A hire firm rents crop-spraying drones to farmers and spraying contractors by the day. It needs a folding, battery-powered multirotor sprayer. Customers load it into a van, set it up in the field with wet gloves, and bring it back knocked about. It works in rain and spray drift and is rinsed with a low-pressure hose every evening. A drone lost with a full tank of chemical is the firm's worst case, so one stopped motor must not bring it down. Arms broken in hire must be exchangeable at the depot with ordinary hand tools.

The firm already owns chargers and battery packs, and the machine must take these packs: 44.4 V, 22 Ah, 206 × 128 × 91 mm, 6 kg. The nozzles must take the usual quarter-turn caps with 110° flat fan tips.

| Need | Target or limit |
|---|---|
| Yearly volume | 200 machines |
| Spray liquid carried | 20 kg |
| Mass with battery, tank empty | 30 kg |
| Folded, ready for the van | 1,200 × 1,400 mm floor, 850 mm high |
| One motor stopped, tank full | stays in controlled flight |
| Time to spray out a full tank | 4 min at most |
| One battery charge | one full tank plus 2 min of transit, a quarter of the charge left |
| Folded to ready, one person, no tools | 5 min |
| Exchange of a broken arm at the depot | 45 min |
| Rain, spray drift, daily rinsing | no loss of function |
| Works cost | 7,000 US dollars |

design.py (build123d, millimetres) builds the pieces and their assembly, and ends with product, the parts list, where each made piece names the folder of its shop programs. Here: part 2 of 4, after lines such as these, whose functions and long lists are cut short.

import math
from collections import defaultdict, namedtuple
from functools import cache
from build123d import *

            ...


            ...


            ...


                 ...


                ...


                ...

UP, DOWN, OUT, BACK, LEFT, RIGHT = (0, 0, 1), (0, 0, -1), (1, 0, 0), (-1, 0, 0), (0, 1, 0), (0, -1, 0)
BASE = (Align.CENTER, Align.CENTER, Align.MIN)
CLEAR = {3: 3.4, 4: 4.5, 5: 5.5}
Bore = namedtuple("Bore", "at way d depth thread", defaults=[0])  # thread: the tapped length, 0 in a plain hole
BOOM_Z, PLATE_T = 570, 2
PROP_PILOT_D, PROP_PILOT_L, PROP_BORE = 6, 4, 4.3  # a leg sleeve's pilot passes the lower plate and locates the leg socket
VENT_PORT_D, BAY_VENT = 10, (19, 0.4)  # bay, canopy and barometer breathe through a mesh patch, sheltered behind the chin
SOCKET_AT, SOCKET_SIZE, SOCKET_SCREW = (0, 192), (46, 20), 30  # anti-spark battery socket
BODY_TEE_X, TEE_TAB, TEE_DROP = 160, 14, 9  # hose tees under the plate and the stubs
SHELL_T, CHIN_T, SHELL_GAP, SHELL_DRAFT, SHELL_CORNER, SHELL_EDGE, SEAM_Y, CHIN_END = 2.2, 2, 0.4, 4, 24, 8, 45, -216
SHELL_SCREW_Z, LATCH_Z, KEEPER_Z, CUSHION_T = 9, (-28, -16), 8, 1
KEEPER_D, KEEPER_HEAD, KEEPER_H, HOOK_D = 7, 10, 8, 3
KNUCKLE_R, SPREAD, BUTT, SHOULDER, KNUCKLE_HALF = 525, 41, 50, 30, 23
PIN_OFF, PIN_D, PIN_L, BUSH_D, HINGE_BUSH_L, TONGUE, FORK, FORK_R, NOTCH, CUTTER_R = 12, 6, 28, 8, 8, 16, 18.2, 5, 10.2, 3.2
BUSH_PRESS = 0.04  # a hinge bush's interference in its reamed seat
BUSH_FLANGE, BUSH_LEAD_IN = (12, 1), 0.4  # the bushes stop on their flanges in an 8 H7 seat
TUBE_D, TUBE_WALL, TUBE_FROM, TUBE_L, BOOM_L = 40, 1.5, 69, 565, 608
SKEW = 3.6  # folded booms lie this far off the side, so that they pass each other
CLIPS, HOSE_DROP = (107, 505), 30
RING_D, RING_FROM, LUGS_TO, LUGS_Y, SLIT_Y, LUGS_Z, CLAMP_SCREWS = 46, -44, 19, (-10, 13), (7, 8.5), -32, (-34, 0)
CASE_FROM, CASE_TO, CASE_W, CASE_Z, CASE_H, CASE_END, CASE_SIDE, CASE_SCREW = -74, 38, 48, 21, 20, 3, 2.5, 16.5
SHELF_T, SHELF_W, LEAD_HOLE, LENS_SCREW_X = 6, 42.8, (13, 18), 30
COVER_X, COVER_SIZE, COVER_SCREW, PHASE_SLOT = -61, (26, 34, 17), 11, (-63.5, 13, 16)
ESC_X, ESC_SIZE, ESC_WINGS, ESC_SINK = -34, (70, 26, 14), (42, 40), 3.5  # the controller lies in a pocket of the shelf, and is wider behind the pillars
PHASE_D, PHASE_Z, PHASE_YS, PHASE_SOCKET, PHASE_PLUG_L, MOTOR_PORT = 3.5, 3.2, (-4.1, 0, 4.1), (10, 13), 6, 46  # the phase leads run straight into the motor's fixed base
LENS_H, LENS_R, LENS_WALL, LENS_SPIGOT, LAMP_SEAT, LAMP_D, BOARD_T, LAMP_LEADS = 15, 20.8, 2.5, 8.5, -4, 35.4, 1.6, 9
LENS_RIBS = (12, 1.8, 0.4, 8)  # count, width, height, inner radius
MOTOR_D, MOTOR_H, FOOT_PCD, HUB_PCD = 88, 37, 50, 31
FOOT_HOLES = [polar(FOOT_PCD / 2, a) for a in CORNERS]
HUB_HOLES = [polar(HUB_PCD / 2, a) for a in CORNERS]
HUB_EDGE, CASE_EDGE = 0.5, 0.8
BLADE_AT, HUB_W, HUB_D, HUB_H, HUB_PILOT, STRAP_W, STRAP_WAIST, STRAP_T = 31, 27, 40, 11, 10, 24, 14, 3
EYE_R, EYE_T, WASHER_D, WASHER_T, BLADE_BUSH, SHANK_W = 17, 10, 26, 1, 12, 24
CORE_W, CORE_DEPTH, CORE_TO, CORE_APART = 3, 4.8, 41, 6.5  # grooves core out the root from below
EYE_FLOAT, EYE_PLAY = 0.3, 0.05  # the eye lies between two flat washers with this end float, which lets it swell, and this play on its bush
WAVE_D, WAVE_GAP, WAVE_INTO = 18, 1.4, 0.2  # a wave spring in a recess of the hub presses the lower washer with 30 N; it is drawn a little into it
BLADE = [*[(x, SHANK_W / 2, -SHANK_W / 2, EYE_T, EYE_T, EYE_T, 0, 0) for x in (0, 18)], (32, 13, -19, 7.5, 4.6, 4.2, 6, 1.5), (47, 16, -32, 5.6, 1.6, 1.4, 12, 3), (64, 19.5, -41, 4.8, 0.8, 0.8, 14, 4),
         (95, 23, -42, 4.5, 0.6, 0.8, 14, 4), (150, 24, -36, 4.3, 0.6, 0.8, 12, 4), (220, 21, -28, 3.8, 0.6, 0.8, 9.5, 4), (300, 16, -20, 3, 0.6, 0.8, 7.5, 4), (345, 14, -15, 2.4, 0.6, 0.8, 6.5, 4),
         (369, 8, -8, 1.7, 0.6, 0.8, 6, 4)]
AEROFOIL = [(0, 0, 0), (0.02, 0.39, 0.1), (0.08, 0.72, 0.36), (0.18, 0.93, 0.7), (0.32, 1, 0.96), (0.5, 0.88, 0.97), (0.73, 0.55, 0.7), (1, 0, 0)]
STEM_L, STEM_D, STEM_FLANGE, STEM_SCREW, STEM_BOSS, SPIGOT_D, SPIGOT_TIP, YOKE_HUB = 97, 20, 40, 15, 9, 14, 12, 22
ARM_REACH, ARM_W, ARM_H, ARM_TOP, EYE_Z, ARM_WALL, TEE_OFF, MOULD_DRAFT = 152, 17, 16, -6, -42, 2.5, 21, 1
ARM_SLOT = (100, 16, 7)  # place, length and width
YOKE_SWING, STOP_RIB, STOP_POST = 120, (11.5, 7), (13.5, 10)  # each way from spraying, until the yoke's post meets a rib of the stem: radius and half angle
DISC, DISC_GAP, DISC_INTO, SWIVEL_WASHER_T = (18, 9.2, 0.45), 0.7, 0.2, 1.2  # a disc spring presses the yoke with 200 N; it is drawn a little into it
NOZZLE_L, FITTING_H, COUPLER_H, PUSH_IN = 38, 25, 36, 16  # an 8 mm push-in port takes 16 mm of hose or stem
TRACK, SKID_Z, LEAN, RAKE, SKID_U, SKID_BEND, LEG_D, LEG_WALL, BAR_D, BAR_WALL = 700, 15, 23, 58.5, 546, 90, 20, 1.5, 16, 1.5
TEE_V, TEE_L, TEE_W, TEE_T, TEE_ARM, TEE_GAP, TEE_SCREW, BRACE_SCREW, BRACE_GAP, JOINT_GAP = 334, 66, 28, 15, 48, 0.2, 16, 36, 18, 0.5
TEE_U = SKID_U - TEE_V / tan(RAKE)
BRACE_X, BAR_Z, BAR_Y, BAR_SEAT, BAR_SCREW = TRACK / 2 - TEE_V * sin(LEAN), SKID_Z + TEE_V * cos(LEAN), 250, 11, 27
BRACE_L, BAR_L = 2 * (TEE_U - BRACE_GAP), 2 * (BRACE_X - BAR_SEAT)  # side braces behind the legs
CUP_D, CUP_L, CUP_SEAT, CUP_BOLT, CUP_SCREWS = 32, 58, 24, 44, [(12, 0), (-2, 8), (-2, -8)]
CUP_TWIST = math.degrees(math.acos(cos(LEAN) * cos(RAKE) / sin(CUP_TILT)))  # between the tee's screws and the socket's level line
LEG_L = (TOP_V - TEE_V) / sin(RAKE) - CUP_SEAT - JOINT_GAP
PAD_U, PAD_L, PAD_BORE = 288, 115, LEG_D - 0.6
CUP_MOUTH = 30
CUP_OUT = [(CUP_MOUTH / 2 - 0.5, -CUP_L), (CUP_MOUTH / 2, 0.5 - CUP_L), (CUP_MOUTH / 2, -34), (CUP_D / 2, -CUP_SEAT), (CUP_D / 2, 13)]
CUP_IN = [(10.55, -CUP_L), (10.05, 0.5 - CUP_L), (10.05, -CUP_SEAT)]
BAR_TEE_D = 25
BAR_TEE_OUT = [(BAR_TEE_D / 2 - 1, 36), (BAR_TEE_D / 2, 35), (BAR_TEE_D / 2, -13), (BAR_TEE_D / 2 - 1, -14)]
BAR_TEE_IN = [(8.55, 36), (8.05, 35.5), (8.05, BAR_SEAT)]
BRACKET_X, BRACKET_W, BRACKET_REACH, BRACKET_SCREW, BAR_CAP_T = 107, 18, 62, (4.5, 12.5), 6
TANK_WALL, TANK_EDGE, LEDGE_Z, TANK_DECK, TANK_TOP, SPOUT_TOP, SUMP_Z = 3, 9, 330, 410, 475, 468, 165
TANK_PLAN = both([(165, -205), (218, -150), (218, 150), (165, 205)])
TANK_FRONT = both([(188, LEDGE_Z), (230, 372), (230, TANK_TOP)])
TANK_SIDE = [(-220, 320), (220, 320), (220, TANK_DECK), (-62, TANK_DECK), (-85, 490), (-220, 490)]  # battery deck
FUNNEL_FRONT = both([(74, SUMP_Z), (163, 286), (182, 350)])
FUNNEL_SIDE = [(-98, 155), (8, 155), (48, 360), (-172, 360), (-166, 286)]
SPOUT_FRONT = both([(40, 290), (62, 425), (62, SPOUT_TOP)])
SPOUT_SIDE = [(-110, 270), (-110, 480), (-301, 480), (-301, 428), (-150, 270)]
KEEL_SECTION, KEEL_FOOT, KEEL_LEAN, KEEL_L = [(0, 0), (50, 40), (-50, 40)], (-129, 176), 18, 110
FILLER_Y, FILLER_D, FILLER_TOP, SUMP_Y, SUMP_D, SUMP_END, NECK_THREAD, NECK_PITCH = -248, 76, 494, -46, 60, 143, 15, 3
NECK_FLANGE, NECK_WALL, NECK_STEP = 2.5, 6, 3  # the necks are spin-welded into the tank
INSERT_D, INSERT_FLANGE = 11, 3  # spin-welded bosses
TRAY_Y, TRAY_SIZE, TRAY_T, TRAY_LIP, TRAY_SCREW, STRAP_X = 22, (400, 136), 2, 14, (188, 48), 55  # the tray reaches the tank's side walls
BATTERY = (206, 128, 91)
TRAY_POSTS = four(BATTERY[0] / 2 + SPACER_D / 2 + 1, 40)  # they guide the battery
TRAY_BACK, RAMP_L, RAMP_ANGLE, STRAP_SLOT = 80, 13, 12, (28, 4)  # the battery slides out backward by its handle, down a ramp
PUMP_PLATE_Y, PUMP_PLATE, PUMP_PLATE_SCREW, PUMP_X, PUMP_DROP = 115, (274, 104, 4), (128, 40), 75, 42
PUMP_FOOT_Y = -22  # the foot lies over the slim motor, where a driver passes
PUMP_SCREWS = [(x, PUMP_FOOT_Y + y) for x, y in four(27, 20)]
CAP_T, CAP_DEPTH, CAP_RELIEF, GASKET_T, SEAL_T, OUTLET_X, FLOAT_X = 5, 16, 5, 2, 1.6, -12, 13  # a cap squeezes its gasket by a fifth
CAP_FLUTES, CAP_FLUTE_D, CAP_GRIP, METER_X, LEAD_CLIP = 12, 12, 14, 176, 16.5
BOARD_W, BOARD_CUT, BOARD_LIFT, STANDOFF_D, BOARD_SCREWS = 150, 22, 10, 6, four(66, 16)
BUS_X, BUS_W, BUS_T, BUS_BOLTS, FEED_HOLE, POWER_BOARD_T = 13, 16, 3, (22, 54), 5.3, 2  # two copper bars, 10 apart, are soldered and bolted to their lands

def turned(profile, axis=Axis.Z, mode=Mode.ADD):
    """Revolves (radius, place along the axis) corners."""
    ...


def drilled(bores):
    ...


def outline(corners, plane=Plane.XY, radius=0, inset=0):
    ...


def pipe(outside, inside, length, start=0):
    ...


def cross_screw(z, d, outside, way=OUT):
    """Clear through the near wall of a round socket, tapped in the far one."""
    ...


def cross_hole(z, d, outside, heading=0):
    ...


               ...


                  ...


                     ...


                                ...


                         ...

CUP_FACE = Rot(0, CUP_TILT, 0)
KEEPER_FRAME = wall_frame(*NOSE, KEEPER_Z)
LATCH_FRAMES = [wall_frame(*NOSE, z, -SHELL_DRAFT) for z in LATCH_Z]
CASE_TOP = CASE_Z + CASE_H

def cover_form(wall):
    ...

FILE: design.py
def cover_notch():
    with BuildPart() as notch:
        extrude(outline(both([(7, 0), (6.5, PHASE_Z + PHASE_D / 2 + 0.2)]), Plane.YZ.offset(8)), amount=8, dir=OUT)
    return notch.part


@cache
def make_lead_cover():
    with BuildPart() as cover:
        add(cover_form(0))
        add(cover_form(1.8), mode=Mode.SUBTRACT)
        with Locations((0, COVER_SCREW), (0, -COVER_SCREW)):
            Cone(2.9, 3.05, COVER_SIZE[2] - 1, align=BASE)
        with BuildSketch():
            with Locations((0, COVER_SCREW + 3.2), (0, -COVER_SCREW - 3.2)):
                Rectangle(4.4, 2.6)
        extrude(amount=COVER_SIZE[2] - 1.5, taper=-0.6)
        with Locations((0, COVER_SCREW), (0, -COVER_SCREW)):
            Cone(CLEAR[3] / 2 + 0.15, CLEAR[3] / 2 - 0.02, COVER_SIZE[2], align=BASE, mode=Mode.SUBTRACT)
        add(cover_notch(), mode=Mode.SUBTRACT)
    return cover.part


def lens_dome(wall=0):
    r, h = LENS_R - 1.6 * wall, LENS_H - wall
    with BuildPart() as dome:
        with BuildSketch(Plane.XZ):
            with BuildLine():
                Polyline((3, h), (0, h), (0, 0), (r + 0.05, 0), (r, 1.5))
                EllipticalCenterArc((3, 1.5), r - 3, h - 1.5, arc_size=90)
            make_face()
        revolve(axis=Axis.Z)
    return dome.part


@cache
def ribbed_dome():
    count, width, high, start = LENS_RIBS
    with BuildPart() as dome:
        with BuildSketch():
            with PolarLocations((start + LENS_R) / 2, count, 180 / count):
                Rectangle(LENS_R - start - 1, width)
        extrude(amount=LENS_H + high, taper=MOULD_DRAFT)
        add(lens_dome(-high), mode=Mode.INTERSECT)
        add(lens_dome())
    return dome.part


@cache
def make_lens():
    with BuildPart() as lens:
        add(ribbed_dome())
        add(lens_dome(LENS_WALL), mode=Mode.SUBTRACT)
        turned([(19.8, 0), (19.7, -LENS_SPIGOT), (17.95, -LENS_SPIGOT), (17.85, LAMP_SEAT), (17, LAMP_SEAT), (LENS_R - 1.6 * LENS_WALL + 0.05, 0)])
    return lens.part


@cache
def make_lamp_board():
    with BuildPart() as board:
        Cylinder(LAMP_D / 2, BOARD_T, align=BASE)
    return board.part


# ================================================================ propeller
HUB_BORES = [*[Bore((*p, HUB_H), DOWN, CLEAR[4], HUB_H + 1) for p in HUB_HOLES], Bore((0, 0, HUB_H), DOWN, HUB_PILOT, HUB_H + 1),
             *[Bore((x, 0, HUB_H), DOWN, 5, HUB_H + 1, HUB_H + 1) for x in (-BLADE_AT, BLADE_AT)]]


SPRING_SEATS = [Bore((x, 0, HUB_H), DOWN, WAVE_D + 0.6, WAVE_GAP - EYE_FLOAT) for x in (-BLADE_AT, BLADE_AT)]


def hub_plan():
    with BuildSketch() as plan:
        SlotCenterToCenter(2 * BLADE_AT, HUB_W)
        Circle(HUB_D / 2)
        fillet(plan.vertices().filter_by_position(Axis.X, -HUB_D / 2, HUB_D / 2), 7)
    return plan.sketch


@cache
def make_hub():
    with BuildPart() as hub:
        extrude(hub_plan(), amount=HUB_H)
        chamfer(hub.faces().sort_by(Axis.Z)[-1].edges(), HUB_EDGE)
        drilled(HUB_BORES + SPRING_SEATS)
    return hub.part


BUSH_L, BUSH_BORE = WAVE_GAP + EYE_T + 2 * WASHER_T, 5.1
BUSH_R = (BLADE_BUSH - EYE_PLAY) / 2
BUSH_OUT = [(BUSH_R - 0.3, BUSH_L), (BUSH_R, BUSH_L - 0.3), (BUSH_R, 0)]
STRAP_BORES = [Bore((x, 0, STRAP_T), DOWN, BUSH_BORE, STRAP_T + 1) for x in (-BLADE_AT, BLADE_AT)]  # close on the bolts: the strap takes half of the blades' pull


@cache
def make_hub_strap():
    with BuildPart() as strap:
        with BuildSketch() as plan:
            Rectangle(2 * BLADE_AT, STRAP_WAIST)  # the hub screws pass beside the waist
            with Locations((-BLADE_AT, 0), (BLADE_AT, 0)):
                Circle(STRAP_W / 2)
            fillet(plan.vertices().filter_by_position(Axis.X, -BLADE_AT, BLADE_AT), 8)
        extrude(amount=STRAP_T)
        drilled(STRAP_BORES)
    return strap.part


@cache
def make_blade_bush():
    with BuildPart() as bush:
        turned([(BUSH_BORE / 2, BUSH_L), *BUSH_OUT, (BUSH_BORE / 2, 0)])
    return bush.part


def blade_section(row):
    """A cambered aerofoil; its round nose runs into a narrow upright land, where the mould parts."""
    x, lead, trail, thick, nose, tail, pitch, camber = row
    chord, swell = lead - trail, thick - (2 * nose + tail) / 3

    def skin(side):
        return [((lead - u * chord) * cos(pitch), (lead - u * chord) * sin(pitch) + (arch - 0.6) * camber * chord / 100 + side * (nose + u * (tail - nose) + share * swell) / 2) for u, share, arch in AEROFOIL]

    with BuildSketch(Plane.YZ.offset(x)) as section:
        with BuildLine():
            upper, lower = [Edge.make_spline([Vector(p) for p in skin(side)], parameters=[math.sqrt(p[0]) for p in AEROFOIL]) for side in (1, -1)]
            add([upper, lower])
            Line(upper @ 1, lower @ 1)
            Line(lower @ 0, upper @ 0)
        make_face()
    return section.sketch


@cache
def make_blade_ccw():
    """Turns anticlockwise seen from above."""
    with BuildPart() as piece:
        loft([blade_section(row) for row in BLADE[1:]])
        with BuildSketch():
            Circle(EYE_R)
            Rectangle(BLADE[1][0], SHANK_W, align=(Align.MIN, Align.CENTER))
            Circle(BLADE_BUSH / 2, mode=Mode.SUBTRACT)
        extrude(amount=EYE_T / 2, both=True)
        r = (EYE_R + BLADE_BUSH / 2) / 2
        draft = CORE_DEPTH * tan(MOULD_DRAFT)
        turned([(r + x, z - EYE_T / 2) for x, z in both([(CORE_W / 2, 0), (CORE_W / 2 - draft, CORE_DEPTH)])], mode=Mode.SUBTRACT)
        with BuildSketch(Plane.XY.offset(-EYE_T / 2 - 1)):
            for y in (-CORE_APART, 0, CORE_APART):
                SlotCenterPoint(((math.sqrt(r * r - y * y) + CORE_TO + 1) / 2, y), (CORE_TO, y), CORE_W)
        extrude(amount=CORE_DEPTH + 1, taper=MOULD_DRAFT, mode=Mode.SUBTRACT)
    return piece.part


@cache
def make_blade_cw():
    with BuildPart() as piece:
        add(make_blade_ccw())
        mirror(about=Plane.XZ, mode=Mode.REPLACE)
    return piece.part


# ================================================================ nozzle leg
STEM_END = -STEM_L - YOKE_HUB - DISC_GAP
STEM = [(STEM_FLANGE / 2, 0), (STEM_FLANGE / 2 - 0.1, -3), (STEM_D / 2 + 0.5, -3), (STEM_D / 2 - 1, -STEM_L), (SPIGOT_D / 2, -STEM_L), (SPIGOT_TIP / 2, STEM_END + 1.5),
        (DISC[1] / 2 - 0.1, STEM_END + 1.5), (DISC[1] / 2 - 0.12, STEM_END), (2.05, STEM_END), (1.75, 3 - STEM_L), (STEM_D / 2 - 3.5, 3 - STEM_L), (STEM_D / 2 - 2, 0)]


def stop_plan(radius, half, at):
    return outline([polar(r, at + side * half) for r, side in ((8.6, -1), (radius, -1), (radius, 1), (8.6, 1))])


@cache
def make_nozzle_stem():
    with BuildPart() as ribs:
        for side in (-1, 1):
            extrude(Pos(0, 0, -STEM_L) * stop_plan(*STOP_RIB, 90 + side * (YOKE_SWING + STOP_RIB[1] + STOP_POST[1])), amount=STEM_L - 1, dir=UP, taper=-0.5)
        turned([(0, 0), (STEM_D / 2 - 1, 0), (STEM_D / 2 - 2.5, -STEM_L), (0, -STEM_L)], mode=Mode.SUBTRACT)
    with BuildPart() as stem:
        turned(STEM)
        add(ribs.part)
        with BuildSketch():
            SlotCenterToCenter(2 * STEM_SCREW, 9.8)
            Circle(STEM_D / 2 - 1, mode=Mode.SUBTRACT)
        extrude(amount=STEM_BOSS, dir=DOWN, taper=MOULD_DRAFT)
        with Locations((-STEM_SCREW, 0, -STEM_BOSS), (STEM_SCREW, 0, -STEM_BOSS)):
            Cone(2.15, 2.3, STEM_BOSS, align=BASE, mode=Mode.SUBTRACT)
    return stem.part


def yoke_side(top, bottom):
    """The arms from the side, between two heights off their upper face."""
    line = [(ARM_REACH + 30, EYE_Z), (ARM_REACH - 12, EYE_Z), (14, ARM_TOP)]
    return outline([*both([(x, z + top) for x, z in line]), *both([(x, z + bottom) for x, z in line])[::-1]], Plane.XZ)


def yoke_arms(wall):
    """The two arms and their eyes, or the channel under them."""
    with BuildPart() as arms:
        with BuildSketch(Plane.XY.offset(EYE_Z - ARM_H - 2)):
            Rectangle(2 * ARM_REACH, ARM_W + 1 - 2 * wall)
            with Locations((-ARM_REACH, 0), (ARM_REACH, 0)):
                Circle(12 - wall)
        extrude(amount=ARM_H - EYE_Z + 2, taper=MOULD_DRAFT)
        extrude(yoke_side(-wall, -ARM_H - wall), amount=20, both=True, mode=Mode.INTERSECT)
    return arms.part


@cache
def make_nozzle_yoke():
    with BuildPart() as channel:
        add(yoke_arms(ARM_WALL))
        turned([(0, 0), (10.6, 0), (10.2, -YOKE_HUB), (0, -YOKE_HUB)], mode=Mode.SUBTRACT)
    with BuildPart() as yoke:
        add(yoke_arms(0))
        add(channel.part, mode=Mode.SUBTRACT)
        turned([(0, 0), (9.6, 0), (10, -YOKE_HUB), (0, -YOKE_HUB)])
        with BuildSketch(Plane.XY.offset(-YOKE_HUB)):
            with Locations((0, TEE_OFF / 2 + 2.5)):
                SlotCenterToCenter(TEE_OFF - 5, 17, rotation=90)
        extrude(amount=ARM_WALL)
        extrude(Pos(0, 0, ARM_TOP - 1) * stop_plan(STOP_POST[0], STOP_POST[1] + 0.6, 0), amount=13, dir=UP, taper=MOULD_DRAFT)
        Cone(STEM_D / 2 - 0.7, STEM_D / 2 - 0.5, 8, align=BASE, mode=Mode.SUBTRACT)
        with BuildSketch():
            with Locations((-ARM_SLOT[0], 0), (ARM_SLOT[0], 0)):
                SlotOverall(*ARM_SLOT[1:])
        extrude(amount=EYE_Z, mode=Mode.SUBTRACT)
        turned([(0, 0), (SPIGOT_D / 2 + 0.15, 0), (SPIGOT_TIP / 2 + 0.2, -YOKE_HUB), (0, -YOKE_HUB)], mode=Mode.SUBTRACT)
        drilled([Bore((0, TEE_OFF, -YOKE_HUB), UP, 12.4, 3), *[Bore((x, 0, EYE_Z), DOWN, 12.4, 3) for x in (-ARM_REACH, ARM_REACH)]])
    return yoke.part


# ================================================================ landing gear
SKID_END = (TEE_U + JOINT_GAP * cos(RAKE), TEE_V - JOINT_GAP * sin(RAKE))
SKID_BORES = [Bore((s * (TEE_U + TEE_SCREW * cos(RAKE)), TEE_V - TEE_SCREW * sin(RAKE), LEG_D / 2), DOWN, CLEAR[4], LEG_D + 2) for s in (-1, 1)]


@cache
def make_skid():
    with BuildPart() as skid:
        with BuildLine() as path:
            FilletPolyline((-SKID_END[0], SKID_END[1]), (-SKID_U, 0), (SKID_U, 0), SKID_END, radius=SKID_BEND)
        with BuildSketch(Plane((-SKID_END[0], SKID_END[1], 0), z_dir=(*polar(1, RAKE), 0))):
            Circle(LEG_D / 2)
            Circle(LEG_D / 2 - LEG_WALL, mode=Mode.SUBTRACT)
        sweep(path=path.wire())
        drilled(SKID_BORES)
    return skid.part


LEG_BORES = [cross_hole(TEE_SCREW - JOINT_GAP, CLEAR[4], LEG_D), *[cross_hole(LEG_L + CUP_SEAT - CUP_BOLT, CLEAR[4], LEG_D, a) for a in (-CUP_TWIST, CUP_TWIST)]]
BRACE_BORES = [cross_hole(s * (TEE_U - BRACE_SCREW), CLEAR[4], BAR_D) for s in (-1, 1)]
BAR_BORES = [cross_hole(s * (BRACE_X - BAR_SCREW), CLEAR[4], BAR_D) for s in (-1, 1)]


@cache
def make_leg():
    with BuildPart() as leg:
        pipe(LEG_D, LEG_D - 2 * LEG_WALL, LEG_L)
        drilled(LEG_BORES)
    return leg.part


@cache
def make_side_brace():
    with BuildPart() as brace:
        pipe(BAR_D, BAR_D - 2 * BAR_WALL, BRACE_L, -BRACE_L / 2)
        drilled(BRACE_BORES)
    return brace.part


@cache
def make_crossbar():
    with BuildPart() as bar:
        pipe(BAR_D, BAR_D - 2 * BAR_WALL, BAR_L, -BAR_L / 2)
        drilled(BAR_BORES)
    return bar.part


@cache
def make_skid_pad():
    with BuildPart() as pad:
        pipe(2 * SKID_Z, PAD_BORE, PAD_L, -PAD_L / 2)
    return pad.part


CUP_TAPS = [Bore(tuple(spot(CUP_FACE, *p)), tuple(heading(CUP_FACE, DOWN)), 4, 14.5, 12.3) for p in CUP_SCREWS]
CUP_PILOTS = [Bore(b.at, b.way, PROP_PILOT_D + 0.2, PROP_PILOT_L - PLATE_T + 0.5) for b in CUP_TAPS]
CUP_BORES = cross_screw(-CUP_BOLT, 4, CUP_MOUTH, RIGHT)


@cache
def make_leg_socket():
    with BuildPart() as cup:
        turned([*CUP_OUT, (0, CUP_OUT[-1][1]), (0, -CUP_SEAT), *CUP_IN[::-1]])
        split(bisect_by=Plane(CUP_FACE), keep=Keep.BOTTOM)
        drilled(CUP_TAPS + CUP_PILOTS + CUP_BORES)
    return cup.part


TEE_SCREWS = [polar(TEE_SCREW, RAKE), polar(-TEE_SCREW, RAKE), (BRACE_SCREW, 0)]
TEE_EDGE, TEE_NOTCH_W, TEE_NOTCH_DEPTH = 3, 6, 6
TEE_NOTCHES = [[tuple(spot(Rot(0, 0, RAKE), along, y))[:2] for y in (TEE_W / 2 + TEE_NOTCH_W, 4)] for along in (-21, 21)]  # two slots across the outer edge


def tee_plan():
    with BuildSketch() as plan:
        Rectangle(TEE_L, TEE_W, rotation=RAKE)
        with Locations((2, 0)):
            Rectangle(TEE_ARM - 2, BAR_D + 8, align=(Align.MIN, Align.CENTER))
        fillet(plan.vertices(), 3.5)
    return plan.sketch


def tee_bores(side): return [Bore((*p, side * TEE_T), (0, 0, -side), *((CLEAR[4], TEE_T) if side > 0 else (4, TEE_T, TEE_T))) for p in TEE_SCREWS]


def tee_half(side):
    with BuildPart() as half:
        extrude(Pos(0, 0, side * TEE_GAP) * tee_plan(), amount=TEE_T - TEE_GAP, dir=(0, 0, side))
        fillet(half.faces().sort_by(Axis.Z)[-1 if side > 0 else 0].edges(), TEE_EDGE)
        with BuildSketch():
            for outer, inner in TEE_NOTCHES:
                SlotCenterPoint(outer, inner, TEE_NOTCH_W)
        extrude(amount=side * TEE_NOTCH_DEPTH, mode=Mode.SUBTRACT)
        drilled([Bore((*polar(-TEE_L, RAKE), 0), (*polar(1, RAKE), 0), LEG_D, 2 * TEE_L), Bore((0, 0, 0), OUT, BAR_D, 2 * TEE_L), *tee_bores(side)])
    return half.part


@cache
def make_leg_tee_cap(): return tee_half(1)


@cache
def make_leg_tee_base(): return tee_half(-1)


BAR_TEE_BORES = [cross_hole(0, BAR_D + 0.1, BAR_TEE_D), *cross_screw(BAR_SCREW, 4, BAR_TEE_D)]
BAR_TEE_TAP = [Bore((0, 0, BAR_TEE_OUT[-1][1]), UP, 5, 10, 10)]


@cache
def make_bar_tee():
    with BuildPart() as tee:
        turned([*BAR_TEE_OUT, (0, BAR_TEE_OUT[-1][1]), (0, BAR_SEAT), *BAR_TEE_IN[::-1]])
        drilled(BAR_TEE_BORES + BAR_TEE_TAP)
    return tee.part


SEAT_Z = LEDGE_Z - INSERT_FLANGE - BAR_Z
BRACKET_HOLES = four(*BRACKET_SCREW)
BRACKET_BORES = [*[Bore((x, 0.3, z), LEFT, 3, 13, 13) for x, z in BRACKET_HOLES], Bore((0, BRACKET_REACH, SEAT_Z), DOWN, CLEAR[5], 9)]
BAR_CAP_BORES = [Bore((x, -BAR_CAP_T, z), LEFT, CLEAR[3], BAR_CAP_T + 1) for x, z in BRACKET_HOLES]


def bracket_section():
    hollows = [(8, -8), (BRACKET_REACH - 10, SEAT_Z - 5), (8, 9.5)]
    with BuildSketch(Plane.YZ) as section:
        Polygon((0.3, -16), (8, -16), hollows[0], (24, -3), hollows[1], (BRACKET_REACH + 8, SEAT_Z - 5), (BRACKET_REACH + 8, SEAT_Z), (14, SEAT_Z), hollows[2], (8, 16), (0.3, 16), align=None)
        fillet([section.vertices().sort_by_distance((*p, 0))[0] for p in hollows], CUTTER_R)
        Circle(BAR_D / 2, mode=Mode.SUBTRACT)
    return section.sketch


def bar_cap_section():
    with BuildSketch(Plane.YZ) as section:
        Circle(BAR_D / 2 + 2)
        Rectangle(2 * BAR_CAP_T, 32)
        fillet([v for v in section.vertices() if 1 < abs(v.Y) < 12], CUTTER_R)
        Circle(BAR_D / 2, mode=Mode.SUBTRACT)
        with Locations((-0.3, 0)):
            Rectangle(20, 40, align=(Align.MIN, Align.CENTER), mode=Mode.SUBTRACT)
    return section.sketch


@cache
def make_tank_bracket():
    with BuildPart() as bracket:
        extrude(bracket_section(), amount=BRACKET_W / 2, both=True)
        drilled(BRACKET_BORES)
    return bracket.part


@cache
def make_bar_cap():
    with BuildPart() as cap:
        extrude(bar_cap_section(), amount=BRACKET_W / 2, both=True)
        drilled(BAR_CAP_BORES)
    return cap.part


# ================================================================ tank
def creases(shape, hollow):
    """The sharp inside corners of a solid, or its sharp outside edges."""
    found = []
    for edge in shape.edges():
        faces = [f for f in shape.faces() if edge in f.edges()]
        a, b = [f.normal_at(edge @ 0.5) for f in (faces[0], faces[-1])]
        if a.get_angle(b) > 5 and shape.is_inside(edge @ 0.5 + (a - b).normalized() * 0.3) == hollow:
            found.append(edge)
    return found


def tank_block(wall, front, side, plan=None):
    with BuildPart() as block:
        extrude(outline(front, Plane.XZ, inset=wall), amount=400, both=True)
        extrude(outline(side, Plane.YZ, inset=wall), amount=400, both=True, mode=Mode.INTERSECT)
        if plan:
            extrude(outline(plan, inset=wall), amount=600, dir=UP, mode=Mode.INTERSECT)
            fillet(creases(block.part, True), TANK_EDGE + wall)
        fillet(creases(block.part, False), TANK_EDGE - wall)
    return block.part


def keel(wall):
    """The ridge that grows out of the funnel's front toward the sump."""
    with BuildPart() as ridge:
        extrude(outline(KEEL_SECTION, Plane((0, *KEEL_FOOT), x_dir=OUT, z_dir=(0, -sin(KEEL_LEAN), cos(KEEL_LEAN))), TANK_EDGE, wall), amount=KEEL_L - wall, both=True)
        split(bisect_by=Plane.XY.offset(KEEL_FOOT[1] + wall), keep=Keep.TOP)
        fillet(ridge.faces().sort_by(Axis.Z)[0].edges(), 6 - wall)
    return ridge.part


@cache
def tank_form(wall):
    """The tank's outer form, or the room inside a wall."""
    with BuildPart() as form:
        add(tank_block(wall, TANK_FRONT, TANK_SIDE, TANK_PLAN))
        add(tank_block(wall, FUNNEL_FRONT, FUNNEL_SIDE))
        add(tank_block(wall, SPOUT_FRONT, SPOUT_SIDE))
        add(keel(wall))
        if wall:
            fillet(creases(form.part, True), wall - 0.5)
    return form.part


BRACKET_INSERTS = [Bore((x, y, LEDGE_Z), UP, INSERT_D, 6) for x, y in four(BRACKET_X, BAR_Y - BRACKET_REACH)]
TRAY_INSERTS = [Bore((x, TRAY_Y + y, TANK_DECK), DOWN, INSERT_D, 6) for x, y in four(*TRAY_SCREW)]
PUMP_INSERTS = [Bore((x, PUMP_PLATE_Y + y, LEDGE_Z), UP, INSERT_D, 6) for x, y in four(*PUMP_PLATE_SCREW)]
FRONT_INSERTS = [Bore((x, TANK_PLAN[0][1], 358), LEFT, INSERT_D, 6) for x in (-BRACKET_X, BRACKET_X)]
TANK_INSERTS = BRACKET_INSERTS + TRAY_INSERTS + PUMP_INSERTS + FRONT_INSERTS
NECK_BORES = [Bore((0, FILLER_Y, SPOUT_TOP), DOWN, FILLER_D - 2 * NECK_STEP, 5), Bore((0, SUMP_Y, SUMP_Z), UP, SUMP_D - 2 * NECK_STEP, 5)]
FILLER_NECK, SUMP_NECK = (FILLER_D, FILLER_TOP - SPOUT_TOP), (SUMP_D, SUMP_Z - SUMP_END)


@cache
def make_tank():
    with BuildPart() as tank:
        add(tank_form(0))
        add(tank_form(TANK_WALL), mode=Mode.SUBTRACT)
        drilled(TANK_INSERTS + NECK_BORES)
    return tank.part


def neck_out(d, h):
    r = d / 2
    return [(r - 1, h), (r, h - 1), (r, h - NECK_THREAD), (r - 2, h - NECK_THREAD), (r - 2, NECK_FLANGE), (r + 3, NECK_FLANGE), (r + 3, 0), (r - NECK_STEP, 0), (r - NECK_STEP, -TANK_WALL)]


def neck(d, h):
    with BuildPart() as ring:
        turned([(d / 2 - NECK_WALL, h), *neck_out(d, h), (d / 2 - NECK_WALL, -TANK_WALL)])
    return ring.part


@cache
def make_filler_neck(): return neck(*FILLER_NECK)


@cache
def make_sump_neck(): return neck(*SUMP_NECK)


def cap_out(d): return [(d / 2 + 5, -CAP_DEPTH), (d / 2 + 6, 1 - CAP_DEPTH), (d / 2 + 6, CAP_T - 3), (d / 2 + 3, CAP_T)]
def cap_in(d): return [(d / 2, -CAP_DEPTH), (d / 2, -CAP_RELIEF), (d / 2 + 0.1, -CAP_RELIEF), (d / 2 + 0.1, -GASKET_T), (d / 2 + 0.7, -GASKET_T), (d / 2 + 0.7, 0)]


VENT = [Bore((0, 0, CAP_T), DOWN, 8.2, 8)]
SUMP_PORTS = [Bore((OUTLET_X, 0, CAP_T), DOWN, 12.2, 10), Bore((FLOAT_X, 0, CAP_T), DOWN, 8.2, 10)]
CAP_FLUTE_OFF = 10.5


def fluted_cap(d, ports):
    with BuildPart() as cap:
        turned([*cap_out(d), (0, CAP_T), (0, 0), *cap_in(d)[::-1]])
        with Locations((0, 0, CAP_T - CAP_GRIP)):
            with PolarLocations(d / 2 + CAP_FLUTE_OFF, CAP_FLUTES):
                Cylinder(CAP_FLUTE_D / 2, CAP_GRIP, align=BASE, mode=Mode.SUBTRACT)
        drilled(ports)
    return cap.part


@cache
def make_filler_cap(): return fluted_cap(FILLER_D, VENT)


@cache
def make_sump_cap(): return fluted_cap(SUMP_D, SUMP_PORTS)


def gasket_sizes(d): return d + 1.2, d - 2 * NECK_WALL


def gasket(d):
    with BuildPart() as ring:
        pipe(*gasket_sizes(d), GASKET_T, -GASKET_T)
    return ring.part


@cache
def make_filler_gasket(): return gasket(FILLER_D)


@cache
def make_sump_gasket(): return gasket(SUMP_D)


def tray_cuts():
    with BuildSketch() as cuts:
        with Locations(*four(*TRAY_SCREW)):
            Circle(CLEAR[5] / 2)
        with Locations(*TRAY_POSTS):
            Circle(CLEAR[4] / 2)
        with Locations(*[(s * x, 0) for x in (8, 24, 88, 128, 146, 164) for s in (-1, 1)]):
            SlotOverall(90, 8, rotation=90)
        with Locations(*[(x, (BATTERY[1] + STRAP_SLOT[1]) / 2) for x in (-STRAP_X, STRAP_X)]):
            RectangleRounded(*STRAP_SLOT, 1)
    return cuts.sketch


@cache
def make_battery_tray():
    with BuildPart() as tray:
        w = TRAY_SIZE[1] / 2 + TRAY_T
        with BuildSketch(Plane.YZ):
            with BuildLine():
                FilletPolyline((-w, TRAY_LIP), (-w, 0), (TRAY_BACK, 0), (TRAY_BACK + RAMP_L * cos(RAMP_ANGLE), -RAMP_L * sin(RAMP_ANGLE)), radius=2 * TRAY_T)
                offset(amount=TRAY_T, side=Side.LEFT)
            make_face()
        extrude(amount=TRAY_SIZE[0] / 2, both=True)
        extrude(tray_cuts(), amount=TRAY_T, dir=UP, mode=Mode.SUBTRACT)
    return tray.part


PUMP_TAPS = [Bore((s * PUMP_X + x, y, 0), UP, 4, 6, 6) for s in (-1, 1) for x, y in PUMP_SCREWS]


@cache
def make_pump_plate():
    with BuildPart() as plate:
        with BuildSketch():
            RectangleRounded(*PUMP_PLATE[:2], 8)
            with Locations(*four(*PUMP_PLATE_SCREW)):
                Circle(CLEAR[5] / 2, mode=Mode.SUBTRACT)
            RectangleRounded(76, 76, 10, mode=Mode.SUBTRACT)
            with Locations((-PUMP_X, 0), (PUMP_X, 0)):
                RectangleRounded(36, 76, 10, mode=Mode.SUBTRACT)
        extrude(amount=PUMP_PLATE[2])
        drilled(PUMP_TAPS)
    return plate.part


# ================================================================ bought parts
@cache
def make_screw(kind, d, length):
    head, high, key = {"ISO4762": {3: (5.5, 3, 2.5), 4: (7, 4, 3), 5: (8.5, 5, 4)}, "ISO7380": {3: (5.7, 1.65, 2), 4: (7.6, 2.2, 2.5), 5: (9.5, 2.75, 3)},
                       "TAPPING": {4.8: (9.1, 4, 3)}, "ISO4026": {3: (0, 0, 1.5), 5: (0, 0, 2.5)}}[kind][d]
    r = head / 2
    crown = {"ISO4762": [(r, 0), (r, 0.9 * high), (0.9 * r, high)], "ISO7380": [(r, 0), (r, 0.15 * high), (0.8 * r, 0.6 * high), (0.5 * r, high)],
             "TAPPING": [(r, 0), (r, 0.55 * high), (0.65 * r, high)], "ISO4026": []}[kind]
    point = [(0.1 * d, -length), (d / 2, 0.8 * d - length)] if kind == "TAPPING" else [(0.38 * d, -length), (d / 2, 0.12 * d - length)]
    with BuildPart() as screw:
        turned([(0, -length), *point, (d / 2, 0), *crown, (0, high)])
        with BuildSketch(Plane.XY.offset(high)):
            RegularPolygon(key / 2, 4 if kind == "TAPPING" else 6, major_radius=False)
        extrude(amount=-0.55 * (high or 2), mode=Mode.SUBTRACT)
    return screw.part


@cache
def make_lock_nut(d, flats, body, high):
    with BuildPart() as nut:
        with BuildSketch():
            RegularPolygon(flats / 2, 6, major_radius=False)
        extrude(amount=body)
        Cylinder(0.45 * flats, high, align=BASE)
        Hole(d / 2)
    return nut.part


@cache
def make_wave_spring():
    thick = 0.3
    rise = (WAVE_GAP + WAVE_INTO - thick) / 2
    with BuildLine() as rims:
        for r in (6.5, WAVE_D / 2):
            Spline(*[(*polar(r, a), rise * (1 - cos(3 * a))) for a in range(0, 360, 15)], periodic=True)
    with BuildPart() as spring:
        add(Solid.extrude(Face.make_surface_from_curves(*rims.edges()), (0, 0, thick)))
    return spring.part


@cache
def make_disc_spring():
    outside, inside, thick = DISC
    top = DISC_GAP + DISC_INTO
    return make_round((inside / 2, 0), (outside / 2, top - thick), (outside / 2, top), (inside / 2, thick))


@cache
def make_hinge_bush():
    """z from the underside of its flange."""
    bore, r, (d, t) = PIN_D / 2 + 0.02, (BUSH_D + BUSH_PRESS) / 2, BUSH_FLANGE
    return make_round((bore, t - HINGE_BUSH_L), (r - 0.3, t - HINGE_BUSH_L), (r, t + 0.5 - HINGE_BUSH_L), (r, 0), (d / 2, 0), (d / 2, t - 0.4), (d / 2 - 0.4, t), (bore + 0.4, t), (bore, t - 0.4))


@cache
def make_grommet(hole, *ways):
    """Split sealing grommet in a 2 mm wall, z from the face under its flange; ways: place and size of each lead."""
    r = hole / 2
    with BuildPart() as grommet:
        turned([(0, -PLATE_T - 3), (r - 0.5, -PLATE_T - 3), (r + 0.7, -PLATE_T), (r, -PLATE_T), (r, 0), (r + 3, 0), (r + 3, 2), (0, 2)])
        drilled([Bore((x, y, 2), DOWN, d + 0.1, PLATE_T + 5) for x, y, d in ways])
    return grommet.part


@cache
def make_bay_vent():  # its mesh is drawn closed
    with BuildPart() as vent:
        Cylinder(BAY_VENT[0] / 2, BAY_VENT[1], align=BASE)
    return vent.part


@cache
def make_o_ring(bore, cord):
    with BuildPart() as ring:
        Torus((bore + cord) / 2, cord / 2)
    return ring.part


@cache
def make_ring(outside, inside, length):
    with BuildPart() as ring:
        pipe(outside, inside, length)
    return ring.part


@cache
def make_round(*profile):
    with BuildPart() as piece:
        turned(list(profile))
    return piece.part


@cache
def make_module(length, width, height, radius=3):
    with BuildPart() as module:
        with BuildSketch():
            RectangleRounded(length, width, radius)
        extrude(amount=height)
        chamfer(module.faces().sort_by(Axis.Z)[-1].edges(), radius / 3)
    return module.part

@cache
def make_board_socket(size, pitch, hole):
    with BuildPart() as socket:
        add(make_module(*size, 1))
        with Locations((0, 0, -3)), GridLocations(pitch, 0, 2, 1):
            Cylinder(hole / 2 - 0.1, 3, align=BASE)
    return socket.part


ESC_Z, PLUG_X = CASE_Z + SHELF_T - ESC_SINK, PHASE_SLOT[0] + PHASE_SOCKET[0] / 2


@cache
def make_motor_controller():
    """In the motor base's coordinates; its phase socket stands up through the case."""
    with BuildPart() as controller:
        with Locations((ESC_X, 0, ESC_Z)):
            add(make_module(*ESC_SIZE))
        with Locations((ESC_X + (ESC_WINGS[0] - ESC_SIZE[0]) / 2, 0, ESC_Z + ESC_SINK + 0.2)):
            add(make_module(*ESC_WINGS, ESC_SIZE[2] - ESC_SINK - 2))
        with Locations((PHASE_SLOT[0], 0, ESC_Z + 1)):
            add(make_module(*PHASE_SOCKET, CASE_TOP + 2 * PHASE_Z - ESC_Z - 1, 0.6))
        drilled([Bore((PLUG_X, y, CASE_TOP + PHASE_Z), BACK, PHASE_D, 7) for y in PHASE_YS])
    return controller.part


@cache
def make_phase_plug():
    with BuildPart() as plug:
        Box(PHASE_PLUG_L, PHASE_SOCKET[1], 2 * PHASE_Z - 0.6, align=(Align.MIN, Align.CENTER, Align.CENTER))
        with Locations(*[Plane((0, y, 0), z_dir=BACK) for y in PHASE_YS]):
            Cylinder(PHASE_D / 2, 6, align=BASE)
    return plug.part


SIGNAL_PORTS, CONTROLLER, CONTROLLER_Y = range(-30, 31, 4), (72, 54, 22), -141


@cache
def make_flight_controller():
    """With a row of sixteen keyed sockets, and their plugs, across its back."""
    with BuildPart() as controller:
        add(make_module(*CONTROLLER, 4))
        with Locations(*[(x, CONTROLLER[1] / 2, 9) for x in SIGNAL_PORTS]):
            Box(3.6, 12, 9)
    return controller.part


def stator_teeth():
    with BuildSketch(Plane.XY.offset(10)) as teeth:
        with PolarLocations(34.5, 36):
            Rectangle(12, 3)
    return teeth.sketch


FOOT_TAPS = [Bore((*p, 0), UP, 4, 12, 12) for p in FOOT_HOLES]
BELL_TAPS = [Bore((*p, MOTOR_H), DOWN, 4, 9, 9) for p in HUB_HOLES]
BEARING_Z = (4, 21)


@cache
def make_motor_stator():  # 8120 outrunner
    with BuildPart() as stator:
        turned([(9, 0), (39, 0), (43, 6.5), (42, 6.5), (38.5, 1.2), (30.5, 1.2), (30.5, 30), (27, 30), (27, 20), (14.5, 20), (14.5, 27),
                (12, 27), (12, 21), (10.5, 21), (10.5, 10), (12, 10), (12, 4), (9, 4)])
        extrude(stator_teeth(), amount=20)
        with Locations((-MOTOR_PORT, 0, 0)):
            Box(16, 15, 2 * PHASE_Z - 0.4, align=(Align.MIN, Align.CENTER, Align.MIN))  # takes the phase leads in under the bell's rim
        drilled(FOOT_TAPS)
    return stator.part


@cache
def make_motor_winding():
    with BuildPart() as winding:
        pipe(78, 62, 25, 7.5)
        extrude(stator_teeth(), amount=20, mode=Mode.SUBTRACT)
    return winding.part


@cache
def make_motor_rotor():
    r = MOTOR_D / 2
    with BuildPart() as rotor:
        turned([(0, 2), (7.5, 2), (7.5, 3.9), (5.99, 3.9), (5.99, 27), (7.5, 27), (7.5, 28), (20, 28), (22, 34.5), (r - 1.5, 34.5), (r - 1.5, 30), (41, 30), (41, 10), (r - 1.5, 10), (r - 1.5, 7.5),
                (r, 7.5), (r, MOTOR_H - 1), (r - 1, MOTOR_H), (HUB_PILOT / 2 - 0.02, MOTOR_H), (HUB_PILOT / 2 - 0.02, MOTOR_H + 4), (0, MOTOR_H + 4)])
        with Locations((0, 0, 32.9)):
            with PolarLocations(r, 24):
                Box(6, 7, 2.6, mode=Mode.SUBTRACT)
        drilled(BELL_TAPS)
    return rotor.part


@cache
def make_nozzle_body():
    """Diaphragm check nozzle body; z from its seat, the valve's cap toward +x."""
    with BuildPart() as nozzle:
        turned([(0, 11), (6, 11), (6, 0), (8, 0), (8, -14), (9.5, -18), (9.5, -NOZZLE_L - 8), (0, -NOZZLE_L - 8)])
        with Locations(Plane((0, 0, 14 - NOZZLE_L), z_dir=OUT)):
            add(make_round((0, 0), (10, 0), (10, 12.5), (13.5, 12.5), (13.5, 22), (10, 25), (6, 25), (6, 28), (0, 28)))
            with Locations((0, 0, 17)), PolarLocations(13.5, 8, 22.5):
                Box(2.4, 2.4, 9)
        Cylinder(2.5, 200, mode=Mode.SUBTRACT)
    return nozzle.part


@cache
def make_nozzle_cap():
    """Quarter-turn cap with its 110 degree fan tip."""
    with BuildPart() as cap:
        turned([(9.5, 0), (14, 0), (15, -14), (12, -18), (5, -18), (4, -20), (0.5, -20), (2.5, -8), (9.5, -8)])
        with Locations((0, 15, -7), (0, -15, -7)):
            Box(5, 6, 13)
    return cap.part


def fitting_arm(d, length):
    return make_round((0, 0), (d / 2 + 2, 0), (d / 2 + 3, length - 10), (d / 2 + 3, length - 3), (d / 2 + 1.5, length - 3), (d / 2 + 1.5, length - 1.5), (d / 2 + 3, length - 1.5), (d / 2 + 3, length), (0, length))


@cache
def make_fitting(d, length, *ways, stud=0, reach=11):
    """Push-in fitting for hose of diameter d, one arm along each way; stud: the height of a seat under an M12 stud of length reach."""
    with BuildPart() as fitting:
        if len(ways) + bool(stud) > 2 or stud:
            Sphere(d / 2 + 2.8)
        for way in ways:
            with Locations(Plane((0, 0, 0), z_dir=way)):
                add(fitting_arm(d, length))
        if stud:
            turned([(0, 0), (d / 2 + 1, 0), (8, stud - 3), (8, stud), (6, stud), (6, stud + reach), (0, stud + reach)])
        drilled([*[Bore(tuple(Vector(way) * -1), way, d - 2.5, length + 1) for way in ways], *[Bore(tuple(Vector(way) * length), tuple(Vector(way) * -1), d, PUSH_IN) for way in ways],
                 *[Bore((0, 0, 0), UP, min(d - 3, 8), stud + reach)] * bool(stud)])
    return fitting.part


@cache
def make_hose_tee():
    """Push-in tee with a tab to screw it under a face; z from that face, the inlet toward -x."""
    with BuildPart() as tee:
        with Locations((-TEE_TAB, 0, -TEE_DROP)):
            add(make_fitting(8, 21, BACK, LEFT, RIGHT))
        with Locations((-7, 0, -2)):
            Box(24, 9, 4)
        drilled([Bore((0, 0, 0), DOWN, CLEAR[3], 5)])
    return tee.part


@cache
def make_suction_tee():
    """Plugs into the inlets of both pumps; the suction hose comes from below."""
    with BuildPart() as tee:
        add(fitting_arm(12, 28), rotation=(180, 0, 0))
        Cylinder(9, 2 * (PUMP_X - 46), rotation=(0, 90, 0))
        Cylinder(4, 2 * (PUMP_X - 46 + PUSH_IN), rotation=(0, 90, 0))
        drilled([Bore((-PUMP_X, 0, 0), OUT, 6, 2 * PUMP_X), Bore((0, 0, 0), DOWN, 9, 28), Bore((0, 0, -28), UP, 12, 20)])
    return tee.part


@cache
def make_strainer():  # the gauze over its windows is left out
    with BuildPart() as strainer:
        turned([(6, 0), (10, 0), (8, 40), (0, 40), (0, 39), (6, 39)])
        with Locations((0, 0, 11)), PolarLocations(8, 4):
            Box(8, 6, 25, align=BASE, mode=Mode.SUBTRACT)
    return strainer.part


METER_AT = (22, -27)


@cache
def make_flow_meter():
    """Turbine flow meter on a ring that clips round the crossbar; x along the bar."""
    with BuildPart() as meter:
        with BuildSketch(Plane.YZ):
            Circle(BAR_D / 2 + 2)
            Polygon((0, 0), (0, -10), (METER_AT[0] - 6, METER_AT[1]), (METER_AT[0], METER_AT[1] + 6), align=None)
            Circle(BAR_D / 2, mode=Mode.SUBTRACT)
        extrude(amount=4, both=True)
        with Locations(Plane((0, *METER_AT), z_dir=OUT)):
            add(make_round((6, -18), (9, -18), (12, -12), (12, 8), (7, 10), (7, 20), (4, 20), (4, -6), (6, -6)))
        drilled([Bore((-18, *METER_AT), OUT, 8, 38), Bore((-18, *METER_AT), OUT, 12, 12)])
    return meter.part


@cache
def make_hose_clip():
    with BuildPart() as clip:
        with BuildSketch(Plane.YZ):
            Circle(TUBE_D / 2 + 0.8)
            with Locations((0, -HOSE_DROP)):
                Circle(6)
                Rectangle(5, 10, align=(Align.CENTER, Align.MIN))
                Circle(4.2, mode=Mode.SUBTRACT)
            Circle(TUBE_D / 2, mode=Mode.SUBTRACT)
        extrude(amount=3, both=True)
    return clip.part


@cache
def make_lead_clip():
    """Clips round the rear crossbar; the pump's leads go down through its eye."""
    with BuildPart() as clip:
        Cylinder(BAR_D / 2 + 1.5, 8, rotation=(0, 90, 0))
        with Locations((0, LEAD_CLIP, 0)):
            Cylinder(8, 6)
            Cylinder(6, 6, mode=Mode.SUBTRACT)
        Cylinder(BAR_D / 2, 20, rotation=(0, 90, 0), mode=Mode.SUBTRACT)
    return clip.part


@cache
def make_pump():
    """Brushless diaphragm pump: z from its foot, the head toward +y; the head goes on either way round, with its inlet to the middle."""
    with BuildPart() as pump:
        with Locations(Plane((0, 0, -PUMP_DROP), z_dir=LEFT)):
            add(make_round((0, -58), (20, -58), (23, -55), (23, 4), (33, 12), (33, 30), (30, 31), (30, 48), (20, 56), (8, 57), (8, 62), (0, 62)))
        with Locations((0, PUMP_FOOT_Y, 0)):
            Box(66, 52, 4, align=(Align.CENTER, Align.CENTER, Align.MAX))
            Box(24, 46, 22, align=(Align.CENTER, Align.CENTER, Align.MAX))
        with Locations((0, 40, -PUMP_DROP)):
            Cylinder(9, 92, rotation=(0, 90, 0))
        with Locations(Plane((0, 0, -PUMP_DROP), z_dir=LEFT)):
            add(make_round((0, -59), (4.02, -59), (4.02, -47), (17, -47), (17, -3), (4.02, -3), (4.02, 8), (16, 8), (16, 26), (0, 26)), mode=Mode.SUBTRACT)
        drilled([Bore((-46, 40, -PUMP_DROP), OUT, 8, 92), *[Bore((*p, 0), DOWN, CLEAR[4], 4) for p in PUMP_SCREWS]])
    return pump.part


@cache
def make_pump_rotor():
    with BuildPart() as rotor:
        turned([(0, -57), (4, -57), (4, -46.8), (16, -46.8), (16, -3.2), (4, -3.2), (4, 12), (0, 12)])
        with Locations((2, 0, 12)):
            Cylinder(11, 10, align=BASE)
    return rotor.part


TERMINAL_TAPS = [Bore((x, 0, BOARD_LIFT + POWER_BOARD_T), DOWN, 5, 9, 9) for x in (-BUS_X, BUS_X)]


@cache
def make_battery_socket():
    with BuildPart() as socket:
        Box(2 * SOCKET_SCREW + 10, SOCKET_SIZE[1] + 8, 3, align=BASE)
        with Locations((0, 0, -10)):
            Box(*SOCKET_SIZE, 20, align=BASE)
            Box(SOCKET_SIZE[0] - 4, SOCKET_SIZE[1] - 4, 12, align=BASE, mode=Mode.SUBTRACT)
        with Locations(*[b.at for b in TERMINAL_TAPS]):
            Cylinder(7, 3, align=(Align.CENTER, Align.CENTER, Align.MAX))
        drilled([*TERMINAL_TAPS, *[Bore((x, 0, 0), UP, CLEAR[3], 4) for x in (-SOCKET_SCREW, SOCKET_SCREW)]])
    return socket.part


@cache
def make_battery():
    with BuildPart() as battery:
        with BuildSketch(Plane.XY.offset(24)):
            with Locations((0, BATTERY[1] / 2)):
                RectangleRounded(82, 76, 14)
                RectangleRounded(70, 62, 8, mode=Mode.SUBTRACT)
        extrude(amount=16)
        add(make_module(*BATTERY, 4))
    return battery.part


@cache
def make_battery_plug():
    with BuildPart() as plug:
        Box(*SOCKET_SIZE, 16, align=(Align.CENTER, Align.CENTER, Align.MAX))
        Box(SOCKET_SIZE[0] - 4, SOCKET_SIZE[1] - 4, 11.5, align=BASE)
    return plug.part


@cache
def make_battery_strap():
    w, top = TRAY_SIZE[1] / 2 + TRAY_T, TRAY_T + BATTERY[2]
    loop = [(BATTERY[1] / 2, 0), (BATTERY[1] / 2, top), (-BATTERY[1] / 2, top), (-w, TRAY_LIP + 1), (-w, 0)]
    with BuildPart() as strap:
        extrude(outline(loop, Plane.YZ, inset=-1.5), amount=12.5, both=True)
        extrude(outline(loop, Plane.YZ), amount=12.5, both=True, mode=Mode.SUBTRACT)
    return strap.part


@cache
def make_latch():
    """Draw latch; x down the chin from the upper screw, its hook behind the keeper's head."""
    hook = spot(LATCH_FRAMES[1].inverse() * Pos(0, 0, PLATE_T) * KEEPER_FRAME, -(KEEPER_D + HOOK_D) / 2, 0, CUSHION_T + KEEPER_H / 2)
    with BuildPart() as latch:
        with Locations((8, 0, 0)):
            Box(28, 12, 1.5, align=BASE)
        with Locations((hook.X - HOOK_D, -7, 0.5), (hook.X - HOOK_D, 7, 0.5)):
            Box(18 + HOOK_D - hook.X, 2.4, 5.5, align=(Align.MIN, Align.CENTER, Align.MIN))
        with Locations(hook):
            Cylinder(HOOK_D / 2, 14, rotation=(90, 0, 0))
        with Locations((22, 0, 1)):
            Box(10, 16.4, 5, align=BASE)
        drilled([Bore((x, 0, 0), UP, 3.2, 3) for x in (0, (LATCH_Z[1] - LATCH_Z[0]) / cos(SHELL_DRAFT))])
    return latch.part


# ================================================================ layout, in the order of assembly
PLACES, BODIES, SHAPES, BOUGHT = defaultdict(list), defaultdict(list, frame=[]), {}, {}
JOINS, JOINTS, STOPS, DRIVES, CABLES, ORDER = [], [], [], [], [], []
CATCHES = defaultdict(list)  # on each side: the inner boom's clip, and the outer boom's tube


def xyz(v): return [round(c, 4) for c in Vector(v)]


def place(name, frames, body="frame"):
    first = len(PLACES[name])
    PLACES[name] += frames
    names = [f"{name}-{first + k + 1}" for k in range(len(frames))]
    BODIES[body] += names
    return names


def put(steps, name, frames, way=UP, travel=40, body="frame", **more):
    """Places copies, and lists the steps that bring them in along `way` of their own coordinates."""
    names, ways = place(name, frames, body), defaultdict(list)
    for copy, frame in zip(names, frames):
        ways[tuple(xyz(heading(frame, way)))].append(copy)
    steps += [{"put": copies, "from": list(w), "travel": travel, **more} for w, copies in ways.items()]
    return names


def screws(steps, name, kind, d, length, frames, body="frame", nut=False):
    """A machine screw is locked by its patch, or by a nylon-insert nut."""
    size = f"{d}x{length} A2" if kind == "TAPPING" else f"M{d}x{length} A2" + " with nylon locking patch" * (not nut)
    SHAPES[name], BOUGHT[name] = make_screw(kind, d, length), {"bought": f"{kind} {size}", "finish": "#55575c stainless steel"}
    return put(steps, name, frames, UP, length + 2, body)


def heads(frame, bores, lift=0): return [frame * facing(b.at, Vector(b.way) * -1) * Pos(0, 0, lift) for b in bores]
def join(how, firsts, seconds): JOINS.extend([a, b, how] for a, b in zip(firsts, seconds * len(firsts) if len(seconds) == 1 else seconds))


def clinched(steps, name, frame, bores):
    """A sheet piece, with a clinch nut pressed into each bore."""
    sheet = put(steps, name, [frame])
    join("press", put(steps, "Clinch nut", heads(frame, bores), travel=5), sheet)
    return sheet


def group(steps, name, inner, way, travel):
    steps += [{"group": name, "steps": inner}, {"put": ["@" + name], "from": xyz(way), "travel": travel}]


def cable(d, finish, *points):
    """points: (body, frame, place, direction) along the way."""
    CABLES.append({"d": d, "finish": finish, "through": [[body, xyz(spot(frame, *at)), xyz(heading(frame, way).normalized())] for body, frame, at, way in points]})


ALONG, FLIP, WORLD = Rot(0, 90, 0), Rot(180, 0, 0), Pos(0, 0, 0)
# corner, side, outer or inner, hand; as it stands: the hub's heading, the two blades' headings, the nozzle yoke's heading
Boom = namedtuple("Boom", "corner side outer hand hub blades yoke")
BOOMS = [Boom(0, -1, True, -1, 84, (-8, -3), -88), Boom(3, 1, False, 1, 91, (182, 178), 96), Boom(1, -1, False, -1, 1, (89, 93), -67), Boom(0, 1, True, 1, 10, (-82, -78), 72),
         Boom(2, -1, True, -1, 113, (205, 201), 3), Boom(1, 1, False, 1, 105, (19, 16), -90), Boom(3, -1, False, -1, -8, (-100, -97), -120), Boom(2, 1, True, 1, 62, (-23, -22), 85)]
BLADES_BELOW = (0, 3, 5)  # the folded blades of these booms lie under a neighbour's, and go on first


def fold(b): return 135 - SPREAD + (-SKEW if b.outer else SKEW)
def hinge_frame(b): return corner(b.corner) * branch(b.side)
def boom_frame(b): return hinge_frame(b) * Pos(0, b.side * PIN_OFF, 0) * Rot(0, 0, b.side * fold(b)) * Pos(0, -b.side * PIN_OFF, 0)
def motor_frame(b): return boom_frame(b) * Pos(BOOM_L, 0, 0)
def level(frame, z, way): return Pos(spot(frame, 0, 0, z)) * Rot(0, 0, way)
def yoke_frame(b): return level(motor_frame(b), LUGS_Z - STEM_L, b.yoke)
def blade_turn(b, k): return (b.hub + 180 * k - b.blades[k] + 180) % 360 - 180
def heading_of(frame): return math.degrees(math.atan2(heading(frame, OUT).Y, heading(frame, OUT).X))
def across(b): return round((heading_of(boom_frame(b)) + 90 - b.yoke + 180) % 360 - 180, 1)


def opened(i):
    """The joint values that bring boom i out: an inner boom waits for the outer one on its side."""
    return {f"boom {k + 1}": fold(BOOMS[k]) for k in {i, i if BOOMS[i].outer else i ^ 1}}
